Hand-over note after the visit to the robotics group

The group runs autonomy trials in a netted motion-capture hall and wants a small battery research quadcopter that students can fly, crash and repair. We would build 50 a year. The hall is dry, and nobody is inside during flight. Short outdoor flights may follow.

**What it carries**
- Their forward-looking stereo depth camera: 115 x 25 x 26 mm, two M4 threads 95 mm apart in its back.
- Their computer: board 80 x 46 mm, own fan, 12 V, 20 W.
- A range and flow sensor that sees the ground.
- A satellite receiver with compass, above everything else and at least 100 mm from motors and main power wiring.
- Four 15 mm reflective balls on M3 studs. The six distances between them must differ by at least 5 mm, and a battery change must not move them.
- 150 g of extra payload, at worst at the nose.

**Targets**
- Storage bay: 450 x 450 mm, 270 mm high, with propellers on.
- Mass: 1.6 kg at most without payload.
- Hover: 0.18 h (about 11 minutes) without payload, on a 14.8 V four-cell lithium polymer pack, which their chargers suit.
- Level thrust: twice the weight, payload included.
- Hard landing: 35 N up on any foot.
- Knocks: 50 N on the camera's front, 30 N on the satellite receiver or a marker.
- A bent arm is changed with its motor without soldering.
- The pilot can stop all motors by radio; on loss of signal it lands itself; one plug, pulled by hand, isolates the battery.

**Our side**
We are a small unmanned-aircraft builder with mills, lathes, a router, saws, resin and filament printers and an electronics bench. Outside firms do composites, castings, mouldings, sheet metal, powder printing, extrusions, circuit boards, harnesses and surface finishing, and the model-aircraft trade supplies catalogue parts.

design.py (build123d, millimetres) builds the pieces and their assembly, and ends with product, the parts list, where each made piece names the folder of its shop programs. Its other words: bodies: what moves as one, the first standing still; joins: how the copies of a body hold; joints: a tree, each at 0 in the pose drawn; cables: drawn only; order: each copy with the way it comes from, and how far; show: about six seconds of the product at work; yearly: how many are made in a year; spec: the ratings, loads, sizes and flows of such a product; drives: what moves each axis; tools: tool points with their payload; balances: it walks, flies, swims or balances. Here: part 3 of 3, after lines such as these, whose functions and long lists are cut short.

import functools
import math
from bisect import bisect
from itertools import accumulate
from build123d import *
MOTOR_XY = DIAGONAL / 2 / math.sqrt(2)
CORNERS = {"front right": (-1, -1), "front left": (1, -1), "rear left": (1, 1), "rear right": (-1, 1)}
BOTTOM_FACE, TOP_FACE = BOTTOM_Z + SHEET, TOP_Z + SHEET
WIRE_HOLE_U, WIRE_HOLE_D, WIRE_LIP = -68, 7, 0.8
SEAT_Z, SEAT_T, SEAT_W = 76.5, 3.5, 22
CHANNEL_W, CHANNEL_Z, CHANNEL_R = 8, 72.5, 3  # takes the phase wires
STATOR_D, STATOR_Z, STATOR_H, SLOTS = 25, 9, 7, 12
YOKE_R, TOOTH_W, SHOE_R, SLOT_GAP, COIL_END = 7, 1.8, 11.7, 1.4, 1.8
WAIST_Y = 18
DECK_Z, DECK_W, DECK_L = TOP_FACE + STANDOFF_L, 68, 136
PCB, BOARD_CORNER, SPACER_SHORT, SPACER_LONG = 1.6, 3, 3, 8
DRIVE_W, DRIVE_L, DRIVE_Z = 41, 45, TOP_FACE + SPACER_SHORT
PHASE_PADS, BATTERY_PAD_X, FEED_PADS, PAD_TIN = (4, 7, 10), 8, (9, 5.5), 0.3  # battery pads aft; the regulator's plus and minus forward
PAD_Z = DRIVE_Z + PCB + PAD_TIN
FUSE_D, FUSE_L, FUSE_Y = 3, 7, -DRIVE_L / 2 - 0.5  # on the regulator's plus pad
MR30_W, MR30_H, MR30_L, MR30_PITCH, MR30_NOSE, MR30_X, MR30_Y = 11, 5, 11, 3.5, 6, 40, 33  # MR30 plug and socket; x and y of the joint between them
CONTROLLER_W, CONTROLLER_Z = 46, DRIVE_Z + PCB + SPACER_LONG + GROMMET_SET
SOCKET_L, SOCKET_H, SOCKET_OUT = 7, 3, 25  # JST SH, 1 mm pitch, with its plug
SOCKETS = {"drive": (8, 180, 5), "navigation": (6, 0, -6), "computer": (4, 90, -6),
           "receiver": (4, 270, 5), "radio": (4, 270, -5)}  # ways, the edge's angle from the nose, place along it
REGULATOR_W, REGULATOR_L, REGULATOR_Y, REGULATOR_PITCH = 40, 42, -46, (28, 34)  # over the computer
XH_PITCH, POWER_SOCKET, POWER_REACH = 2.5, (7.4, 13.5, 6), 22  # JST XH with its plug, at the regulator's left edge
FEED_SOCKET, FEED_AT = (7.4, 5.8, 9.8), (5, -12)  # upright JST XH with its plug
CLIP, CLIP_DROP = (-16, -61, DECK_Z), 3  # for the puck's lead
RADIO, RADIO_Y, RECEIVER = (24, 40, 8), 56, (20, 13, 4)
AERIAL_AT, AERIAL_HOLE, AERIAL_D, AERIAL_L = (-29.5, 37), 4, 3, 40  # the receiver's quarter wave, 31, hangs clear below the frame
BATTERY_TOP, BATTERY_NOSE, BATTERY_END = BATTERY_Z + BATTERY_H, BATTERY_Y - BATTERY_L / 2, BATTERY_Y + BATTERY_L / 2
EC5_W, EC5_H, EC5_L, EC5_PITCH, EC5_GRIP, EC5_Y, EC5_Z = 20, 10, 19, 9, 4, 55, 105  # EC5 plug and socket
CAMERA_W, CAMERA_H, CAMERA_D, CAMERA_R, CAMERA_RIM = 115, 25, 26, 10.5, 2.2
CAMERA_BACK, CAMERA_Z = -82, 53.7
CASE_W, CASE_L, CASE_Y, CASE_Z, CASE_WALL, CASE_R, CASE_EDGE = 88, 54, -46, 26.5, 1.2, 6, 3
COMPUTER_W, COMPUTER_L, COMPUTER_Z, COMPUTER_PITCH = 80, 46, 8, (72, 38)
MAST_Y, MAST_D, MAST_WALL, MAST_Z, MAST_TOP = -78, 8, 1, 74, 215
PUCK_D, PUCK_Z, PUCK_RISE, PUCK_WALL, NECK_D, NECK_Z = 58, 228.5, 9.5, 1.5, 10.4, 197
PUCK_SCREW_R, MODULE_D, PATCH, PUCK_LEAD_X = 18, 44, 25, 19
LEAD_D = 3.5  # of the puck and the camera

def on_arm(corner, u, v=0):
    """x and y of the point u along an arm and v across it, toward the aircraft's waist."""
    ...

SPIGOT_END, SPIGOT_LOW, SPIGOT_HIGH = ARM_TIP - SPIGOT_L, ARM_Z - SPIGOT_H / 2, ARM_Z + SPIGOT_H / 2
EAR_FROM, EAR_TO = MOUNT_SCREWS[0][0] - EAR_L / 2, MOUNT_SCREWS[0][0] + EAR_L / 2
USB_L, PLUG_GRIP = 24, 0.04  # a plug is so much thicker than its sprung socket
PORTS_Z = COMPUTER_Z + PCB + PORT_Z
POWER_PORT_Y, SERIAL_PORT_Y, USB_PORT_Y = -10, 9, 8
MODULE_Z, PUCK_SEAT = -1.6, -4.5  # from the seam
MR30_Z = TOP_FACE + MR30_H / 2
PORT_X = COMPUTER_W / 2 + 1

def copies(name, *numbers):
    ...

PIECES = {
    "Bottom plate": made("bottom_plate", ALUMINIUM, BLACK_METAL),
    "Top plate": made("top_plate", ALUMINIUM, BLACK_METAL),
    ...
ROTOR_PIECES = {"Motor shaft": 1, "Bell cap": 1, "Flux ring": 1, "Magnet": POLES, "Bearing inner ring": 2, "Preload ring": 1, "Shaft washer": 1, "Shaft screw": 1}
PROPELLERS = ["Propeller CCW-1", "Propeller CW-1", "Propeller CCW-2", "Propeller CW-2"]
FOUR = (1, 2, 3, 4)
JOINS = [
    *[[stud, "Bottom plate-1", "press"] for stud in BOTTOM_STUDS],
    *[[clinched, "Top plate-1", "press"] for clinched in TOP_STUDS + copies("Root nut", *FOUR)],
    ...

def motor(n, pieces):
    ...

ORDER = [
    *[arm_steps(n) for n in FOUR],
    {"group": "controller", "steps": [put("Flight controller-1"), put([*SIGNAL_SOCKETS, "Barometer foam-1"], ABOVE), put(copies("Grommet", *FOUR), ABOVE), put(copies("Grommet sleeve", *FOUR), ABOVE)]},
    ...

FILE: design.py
# ---------------------------------------------------------------- cables
def lead(d, colour, *corners, bend=3.1):
    """A cable along straight runs between corners, each rounded to so many diameters."""
    points = [Vector(c) for c in corners]
    ways = [(b - a).normalized() for a, b in zip(points, points[1:])]
    through = [(points[0], ways[0])]
    for point, before, after in zip(points[1:], ways, ways[1:]):
        reach = bend * d * math.tan(math.radians(before.get_angle(after)) / 2)
        through += [(point - before * reach, before), (point + after * reach, after)]
    through.append((points[-1], ways[-1]))
    return {"d": d, "finish": f"{colour} rubber", "through": [["frame", [round(v, 2) for v in p], [round(v, 3) for v in w]] for p, w in through]}


def motor_wire(corner, k, colour):
    """From the winding through the mount and the arm, up through the grommet in a bundle of three, to the motor's plug."""
    i, j = corner
    v, bundle, ahead = 1.9 * (1 - k), 0.95 * (1 - k), -1.1 if k == 1 else 0.55
    run = [(-9.5, v, SEAT_Z + STATOR_Z - COIL_END), (-13, v, SEAT_Z + 2), (EAR_TO - 1, v, SEAT_Z + 2), (EAR_FROM - 2, v, CHANNEL_Z + 1.2), (SPIGOT_END - 2, v, CHANNEL_Z + 1.2),
           (WIRE_HOLE_U + ahead + 2.2, bundle, BOTTOM_FACE + 3.7 + ahead), (WIRE_HOLE_U + ahead - 1.5, bundle, TOP_FACE + 4.4 + ahead)]
    x = i * (MR30_X + MR30_PITCH * (1 - k))
    return lead(PHASE_D, colour, *[(*on_arm(corner, u, v), z) for u, v, z in run], (x, j * (MR30_Y + MR30_L + 12), MR30_Z), (x, j * (MR30_Y + MR30_L), MR30_Z))


def socket_tail(corner, k, colour):
    """From the drive board's pad to a motor's socket."""
    i, j = corner
    x, z = i * (MR30_X + MR30_PITCH * (1 - k)), PAD_Z + PHASE_D / 2
    return lead(PHASE_D, colour, (i * (DRIVE_W / 2 - 2), j * PHASE_PADS[k], z), (i * (DRIVE_W / 2 + 3), j * PHASE_PADS[k], z), (x, j * PHASE_PADS[k], MR30_Z), (x, j * (MR30_Y - MR30_L), MR30_Z))


RED, ORANGE, DARK = "#d8321e", "#f08a24", "black"
MAIN_D, PHASE_D, FEED_D = 5, 1.8, 1.6  # 10, 20 and 22 AWG
SIGNAL_Z, POWER_Z, PORT_HEIGHT = CONTROLLER_Z + PCB + SOCKET_H / 2, DRIVE_Z + PCB + POWER_SOCKET[2] / 2, CASE_Z + PORTS_Z
CAMERA_Y, PACK_LEAD_Z, LOOP_Y, BOARD_SIGNAL_Z = CAMERA_BACK - CAMERA_D / 2, 138, 113, DRIVE_Z + PCB + SOCKET_H / 2
FEED_X, FEED_Y, FEED_TOP = FEED_AT[0], REGULATOR_Y + FEED_AT[1], DRIVE_Z + PCB + FEED_SOCKET[2]
POLARITY = ((1, RED), (-1, DARK))

# Rails: battery 14.8 V (16.8 V fresh, 189 A allowed), 19 A in hover and 111 A at most, through the EC5 plug (120 A) and 10 AWG leads straight to the drive board,
#   with the capacitor at its pads. As on all such aircraft no fuse lies in this path: the drive board limits the current, to 27 A a motor at any pack voltage.
#   The pack's own leads are 63 long, 11 less than would reach a blade.
#   Drive board to the regulator, 14.8 V 2.5 A in 22 AWG, fused 4 A at the pad. Regulator to the computer, 12 V, 2 A drawn of the 3 A that it and its socket bear; it keeps the motors' braking spikes from it.
#   Computer to the camera (USB) and the flow sensor, 5 V 1 A.
#   Drive board to the flight controller by its own eight-way lead, 14.8 V 0.5 A, fused 1 A; its converter gives 5 V to puck, receiver and radio, and 3.3 V to its chips.
#   A flight pack has no cut-off of its own. The flight controller lands at 3.5 V a cell, and then warns by the transmitter and by beeping the motors;
#   after some seconds under 3.3 V a cell the regulator switches computer, camera and flow sensor off, until a charged pack is plugged in.
# Motors: each has its own 40 A bridge on the drive board, a keyed MR30 plug (30 A) and three 20 AWG phase wires (9 A in hover, 27 A for seconds);
#   commutation is sensorless, so there is no encoder or brake.
# Sensors: puck (serial and compass bus), receiver, radio and computer (serial) each have a keyed socket on the flight controller. The fan belongs to the computer.
#   The flight controller's USB socket, for set-up, has a TVS array on its data lines and supply.
#   The receiver's aerial hangs under the frame on a coaxial lead; the radio's stands out aft.
# Stop: the transmitter's kill switch, or the ground station over the data radio, ends all four motor commands; pulling the EC5 plug isolates everything.
#   On loss of the control signal the flight controller holds its place for 3 s, then lands and disarms on the ground.
CABLES = [
    *[wire(corner, k, colour) for wire in (motor_wire, socket_tail) for corner in CORNERS.values() for k, colour in enumerate((ORANGE, DARK, RED))],
    *[lead(MAIN_D, colour, *[(s * EC5_PITCH / 2, y, z) for y, z in ((BATTERY_END, PACK_LEAD_Z), (LOOP_Y, PACK_LEAD_Z), (LOOP_Y, EC5_Z), (EC5_Y + 2 * EC5_L, EC5_Z))]) for s, colour in POLARITY],
    *[lead(MAIN_D, colour, *[(s * BATTERY_PAD_X, y, PAD_Z + MAIN_D / 2) for y in (DRIVE_L / 2 - 4, 36)], *[(s * EC5_PITCH / 2, y, EC5_Z) for y in (46, EC5_Y)]) for s, colour in POLARITY],
    lead(FEED_D, RED, *[(FEED_PADS[0], y, PAD_Z + FUSE_D / 2) for y in (FUSE_Y - FUSE_L, -36)], (21, -33, 111), *[(FEED_X + XH_PITCH / 2, FEED_Y, z) for z in (103, FEED_TOP)]),
    lead(FEED_D, DARK, *[(FEED_PADS[1], y, PAD_Z + FEED_D / 2) for y in (2 - DRIVE_L / 2, -29)], (18, -30, 112), *[(FEED_X - XH_PITCH / 2, FEED_Y, z) for z in (104, FEED_TOP)]),
    *[lead(FEED_D, colour, *[(x, REGULATOR_Y + s * XH_PITCH / 2, POWER_Z) for x in (POWER_REACH, 49)], (60, REGULATOR_Y + s, 58),
           *[(x, CASE_Y + POWER_PORT_Y + s, PORT_HEIGHT) for x in (59, PORT_X + 9)]) for s, colour in POLARITY],
    lead(1, RED, *[(-SOCKETS["drive"][2], y, BOARD_SIGNAL_Z) for y in (-DRIVE_L / 2, -26)], *[(0, y, CONTROLLER_Z - 3) for y in (-26, 29)],
         *[(-SOCKETS["drive"][2], y, SIGNAL_Z) for y in (29, SOCKET_OUT)]),
    lead(2, DARK, (SOCKET_OUT, SOCKETS["computer"][2], SIGNAL_Z), (47, SOCKETS["computer"][2], SIGNAL_Z), (52, -8, 52), (57, CASE_Y + SERIAL_PORT_Y, PORT_HEIGHT), (PORT_X + 6, CASE_Y + SERIAL_PORT_Y, PORT_HEIGHT)),
    *[lead(0.8, colour, (-SOCKET_OUT, side - SOCKETS["receiver"][2], SIGNAL_Z), (-44, side - 2.5, SIGNAL_Z), (-44, side - 2.5, 72), (-side, side, 72), (-side, WAIST_Y - RECEIVER[1] / 2, 72))
      for side, colour in ((1.5, RED), (0.5, DARK), (-0.5, DARK), (-1.5, DARK))],  # 5 V, two serial lines and ground
    lead(2, DARK, (-SOCKET_OUT, -SOCKETS["radio"][2], SIGNAL_Z), (-44, 1.2, SIGNAL_Z), (-44, 1.2, 77), (-4, 14, 77), (-4, RADIO_Y - RADIO[1] / 2, 75)),
    lead(1.1, DARK, *[(x, WAIST_Y + 4, BOTTOM_FACE + RECEIVER[2] / 2) for x in (-RECEIVER[0] / 2 - 1.5, -17)], (*AERIAL_AT, 79), (*AERIAL_AT, BOTTOM_FACE + 2)),
    lead(2, DARK, (0, CASE_Y, CASE_Z), (0, CASE_Y, CASE_Z + COMPUTER_Z - SOCKET_H)),
    lead(LEAD_D, DARK, (PUCK_LEAD_X, MAST_Y, PUCK_Z + MODULE_Z), (PUCK_LEAD_X, MAST_Y, 208), (0, -69, 188), (-18, -68, 175), (-34, -73, 157), (-34, -77, 136),
         *[(CLIP[0], y, DECK_Z - CLIP_DROP) for y in (-83, -50)], (SOCKETS["navigation"][2], -38, SIGNAL_Z), (SOCKETS["navigation"][2], -SOCKET_OUT, SIGNAL_Z)),
    lead(LEAD_D, DARK, (-CAMERA_W / 2 - USB_L, CAMERA_Y, CAMERA_Z), (-95.5, CAMERA_Y, CAMERA_Z), (-90, -60, CAMERA_Z - 2), (-80, CASE_Y + USB_PORT_Y, PORT_HEIGHT),
         (-PORT_X - USB_L, CASE_Y + USB_PORT_Y, PORT_HEIGHT)),
]

SPINS = dict(zip(CORNERS, (1, -1, 1, -1)))  # diagonal pairs turn alike
product = {
    "name": "Research quadcopter",
    "yearly": 50,
    "pieces": PIECES,
    "bodies": {"frame": ["Bottom plate-1"],
               **{f"{name} rotor": [PROPELLERS[n - 1], f"Propeller nut-{n}", *motor(n, ROTOR_PIECES)] for n, name in zip(FOUR, CORNERS)}},
    "joins": JOINS,
    "joints": [{"name": name, "type": "hinge", "on": "frame", "moves": f"{name} rotor", "at": [i * MOTOR_XY, j * MOTOR_XY, SEAT_Z + STATOR_Z], "axis": [0, 0, 1]}
               for name, (i, j) in CORNERS.items()],
    # 1700 rpm/V gives 0.0056 N m an ampere. Hover: 3.5 N a rotor at 10,900 rpm and 0.043 N m. Full power: 12 N at 20,000 rpm, 0.15 N m, 27 A and 14.2 V.
    "drives": [{"joint": name, "by": [f"Stator core-{n}", f"Flux ring-{n}"], "rated": 0.08, "peak": 0.15, "speed": 120000} for n, name in zip(FOUR, CORNERS)],
    "tools": [{"on": "Camera shell-1", "at": [0, CAMERA_BACK - CAMERA_D, CAMERA_Z], "payload_kg": 0.15}],  # counted at the nose, its worst place; it hangs from the camera bracket
    "balances": True,
    "cables": CABLES,
    "order": ORDER,
    "show": [{"move": {name: turns * 360 * spin for name, spin in SPINS.items()}, "seconds": seconds, "steady": True} for turns, seconds in ((1, 1.5), (4, 1.5), (13, 3))],
    "spec": {"grams": 1250,
             "size": [None, None, PUCK_Z + PUCK_RISE], "volts": 14.8, "watts": 275, "run_hours": 0.18,
             "loads": [*[{"on": name, "newtons": 12, "way": [0, 0, 1]} for name in copies("Motor mount", 1, 4)],  # full thrust; the left side mirrors the right
                       *[{"on": name, "newtons": 35, "way": [0, 0, 1]} for name in copies("Foot", 1, 4)],  # a landing at 10 g
                       {"on": "Battery-1", "newtons": 40, "way": [0, 0, -1]},
                       {"on": "Puck base-1", "newtons": 30, "way": [0, 1, 0]},  # knocks
                       {"on": "Camera shell-1", "newtons": 50, "way": [0, 1, 0]}]},
}
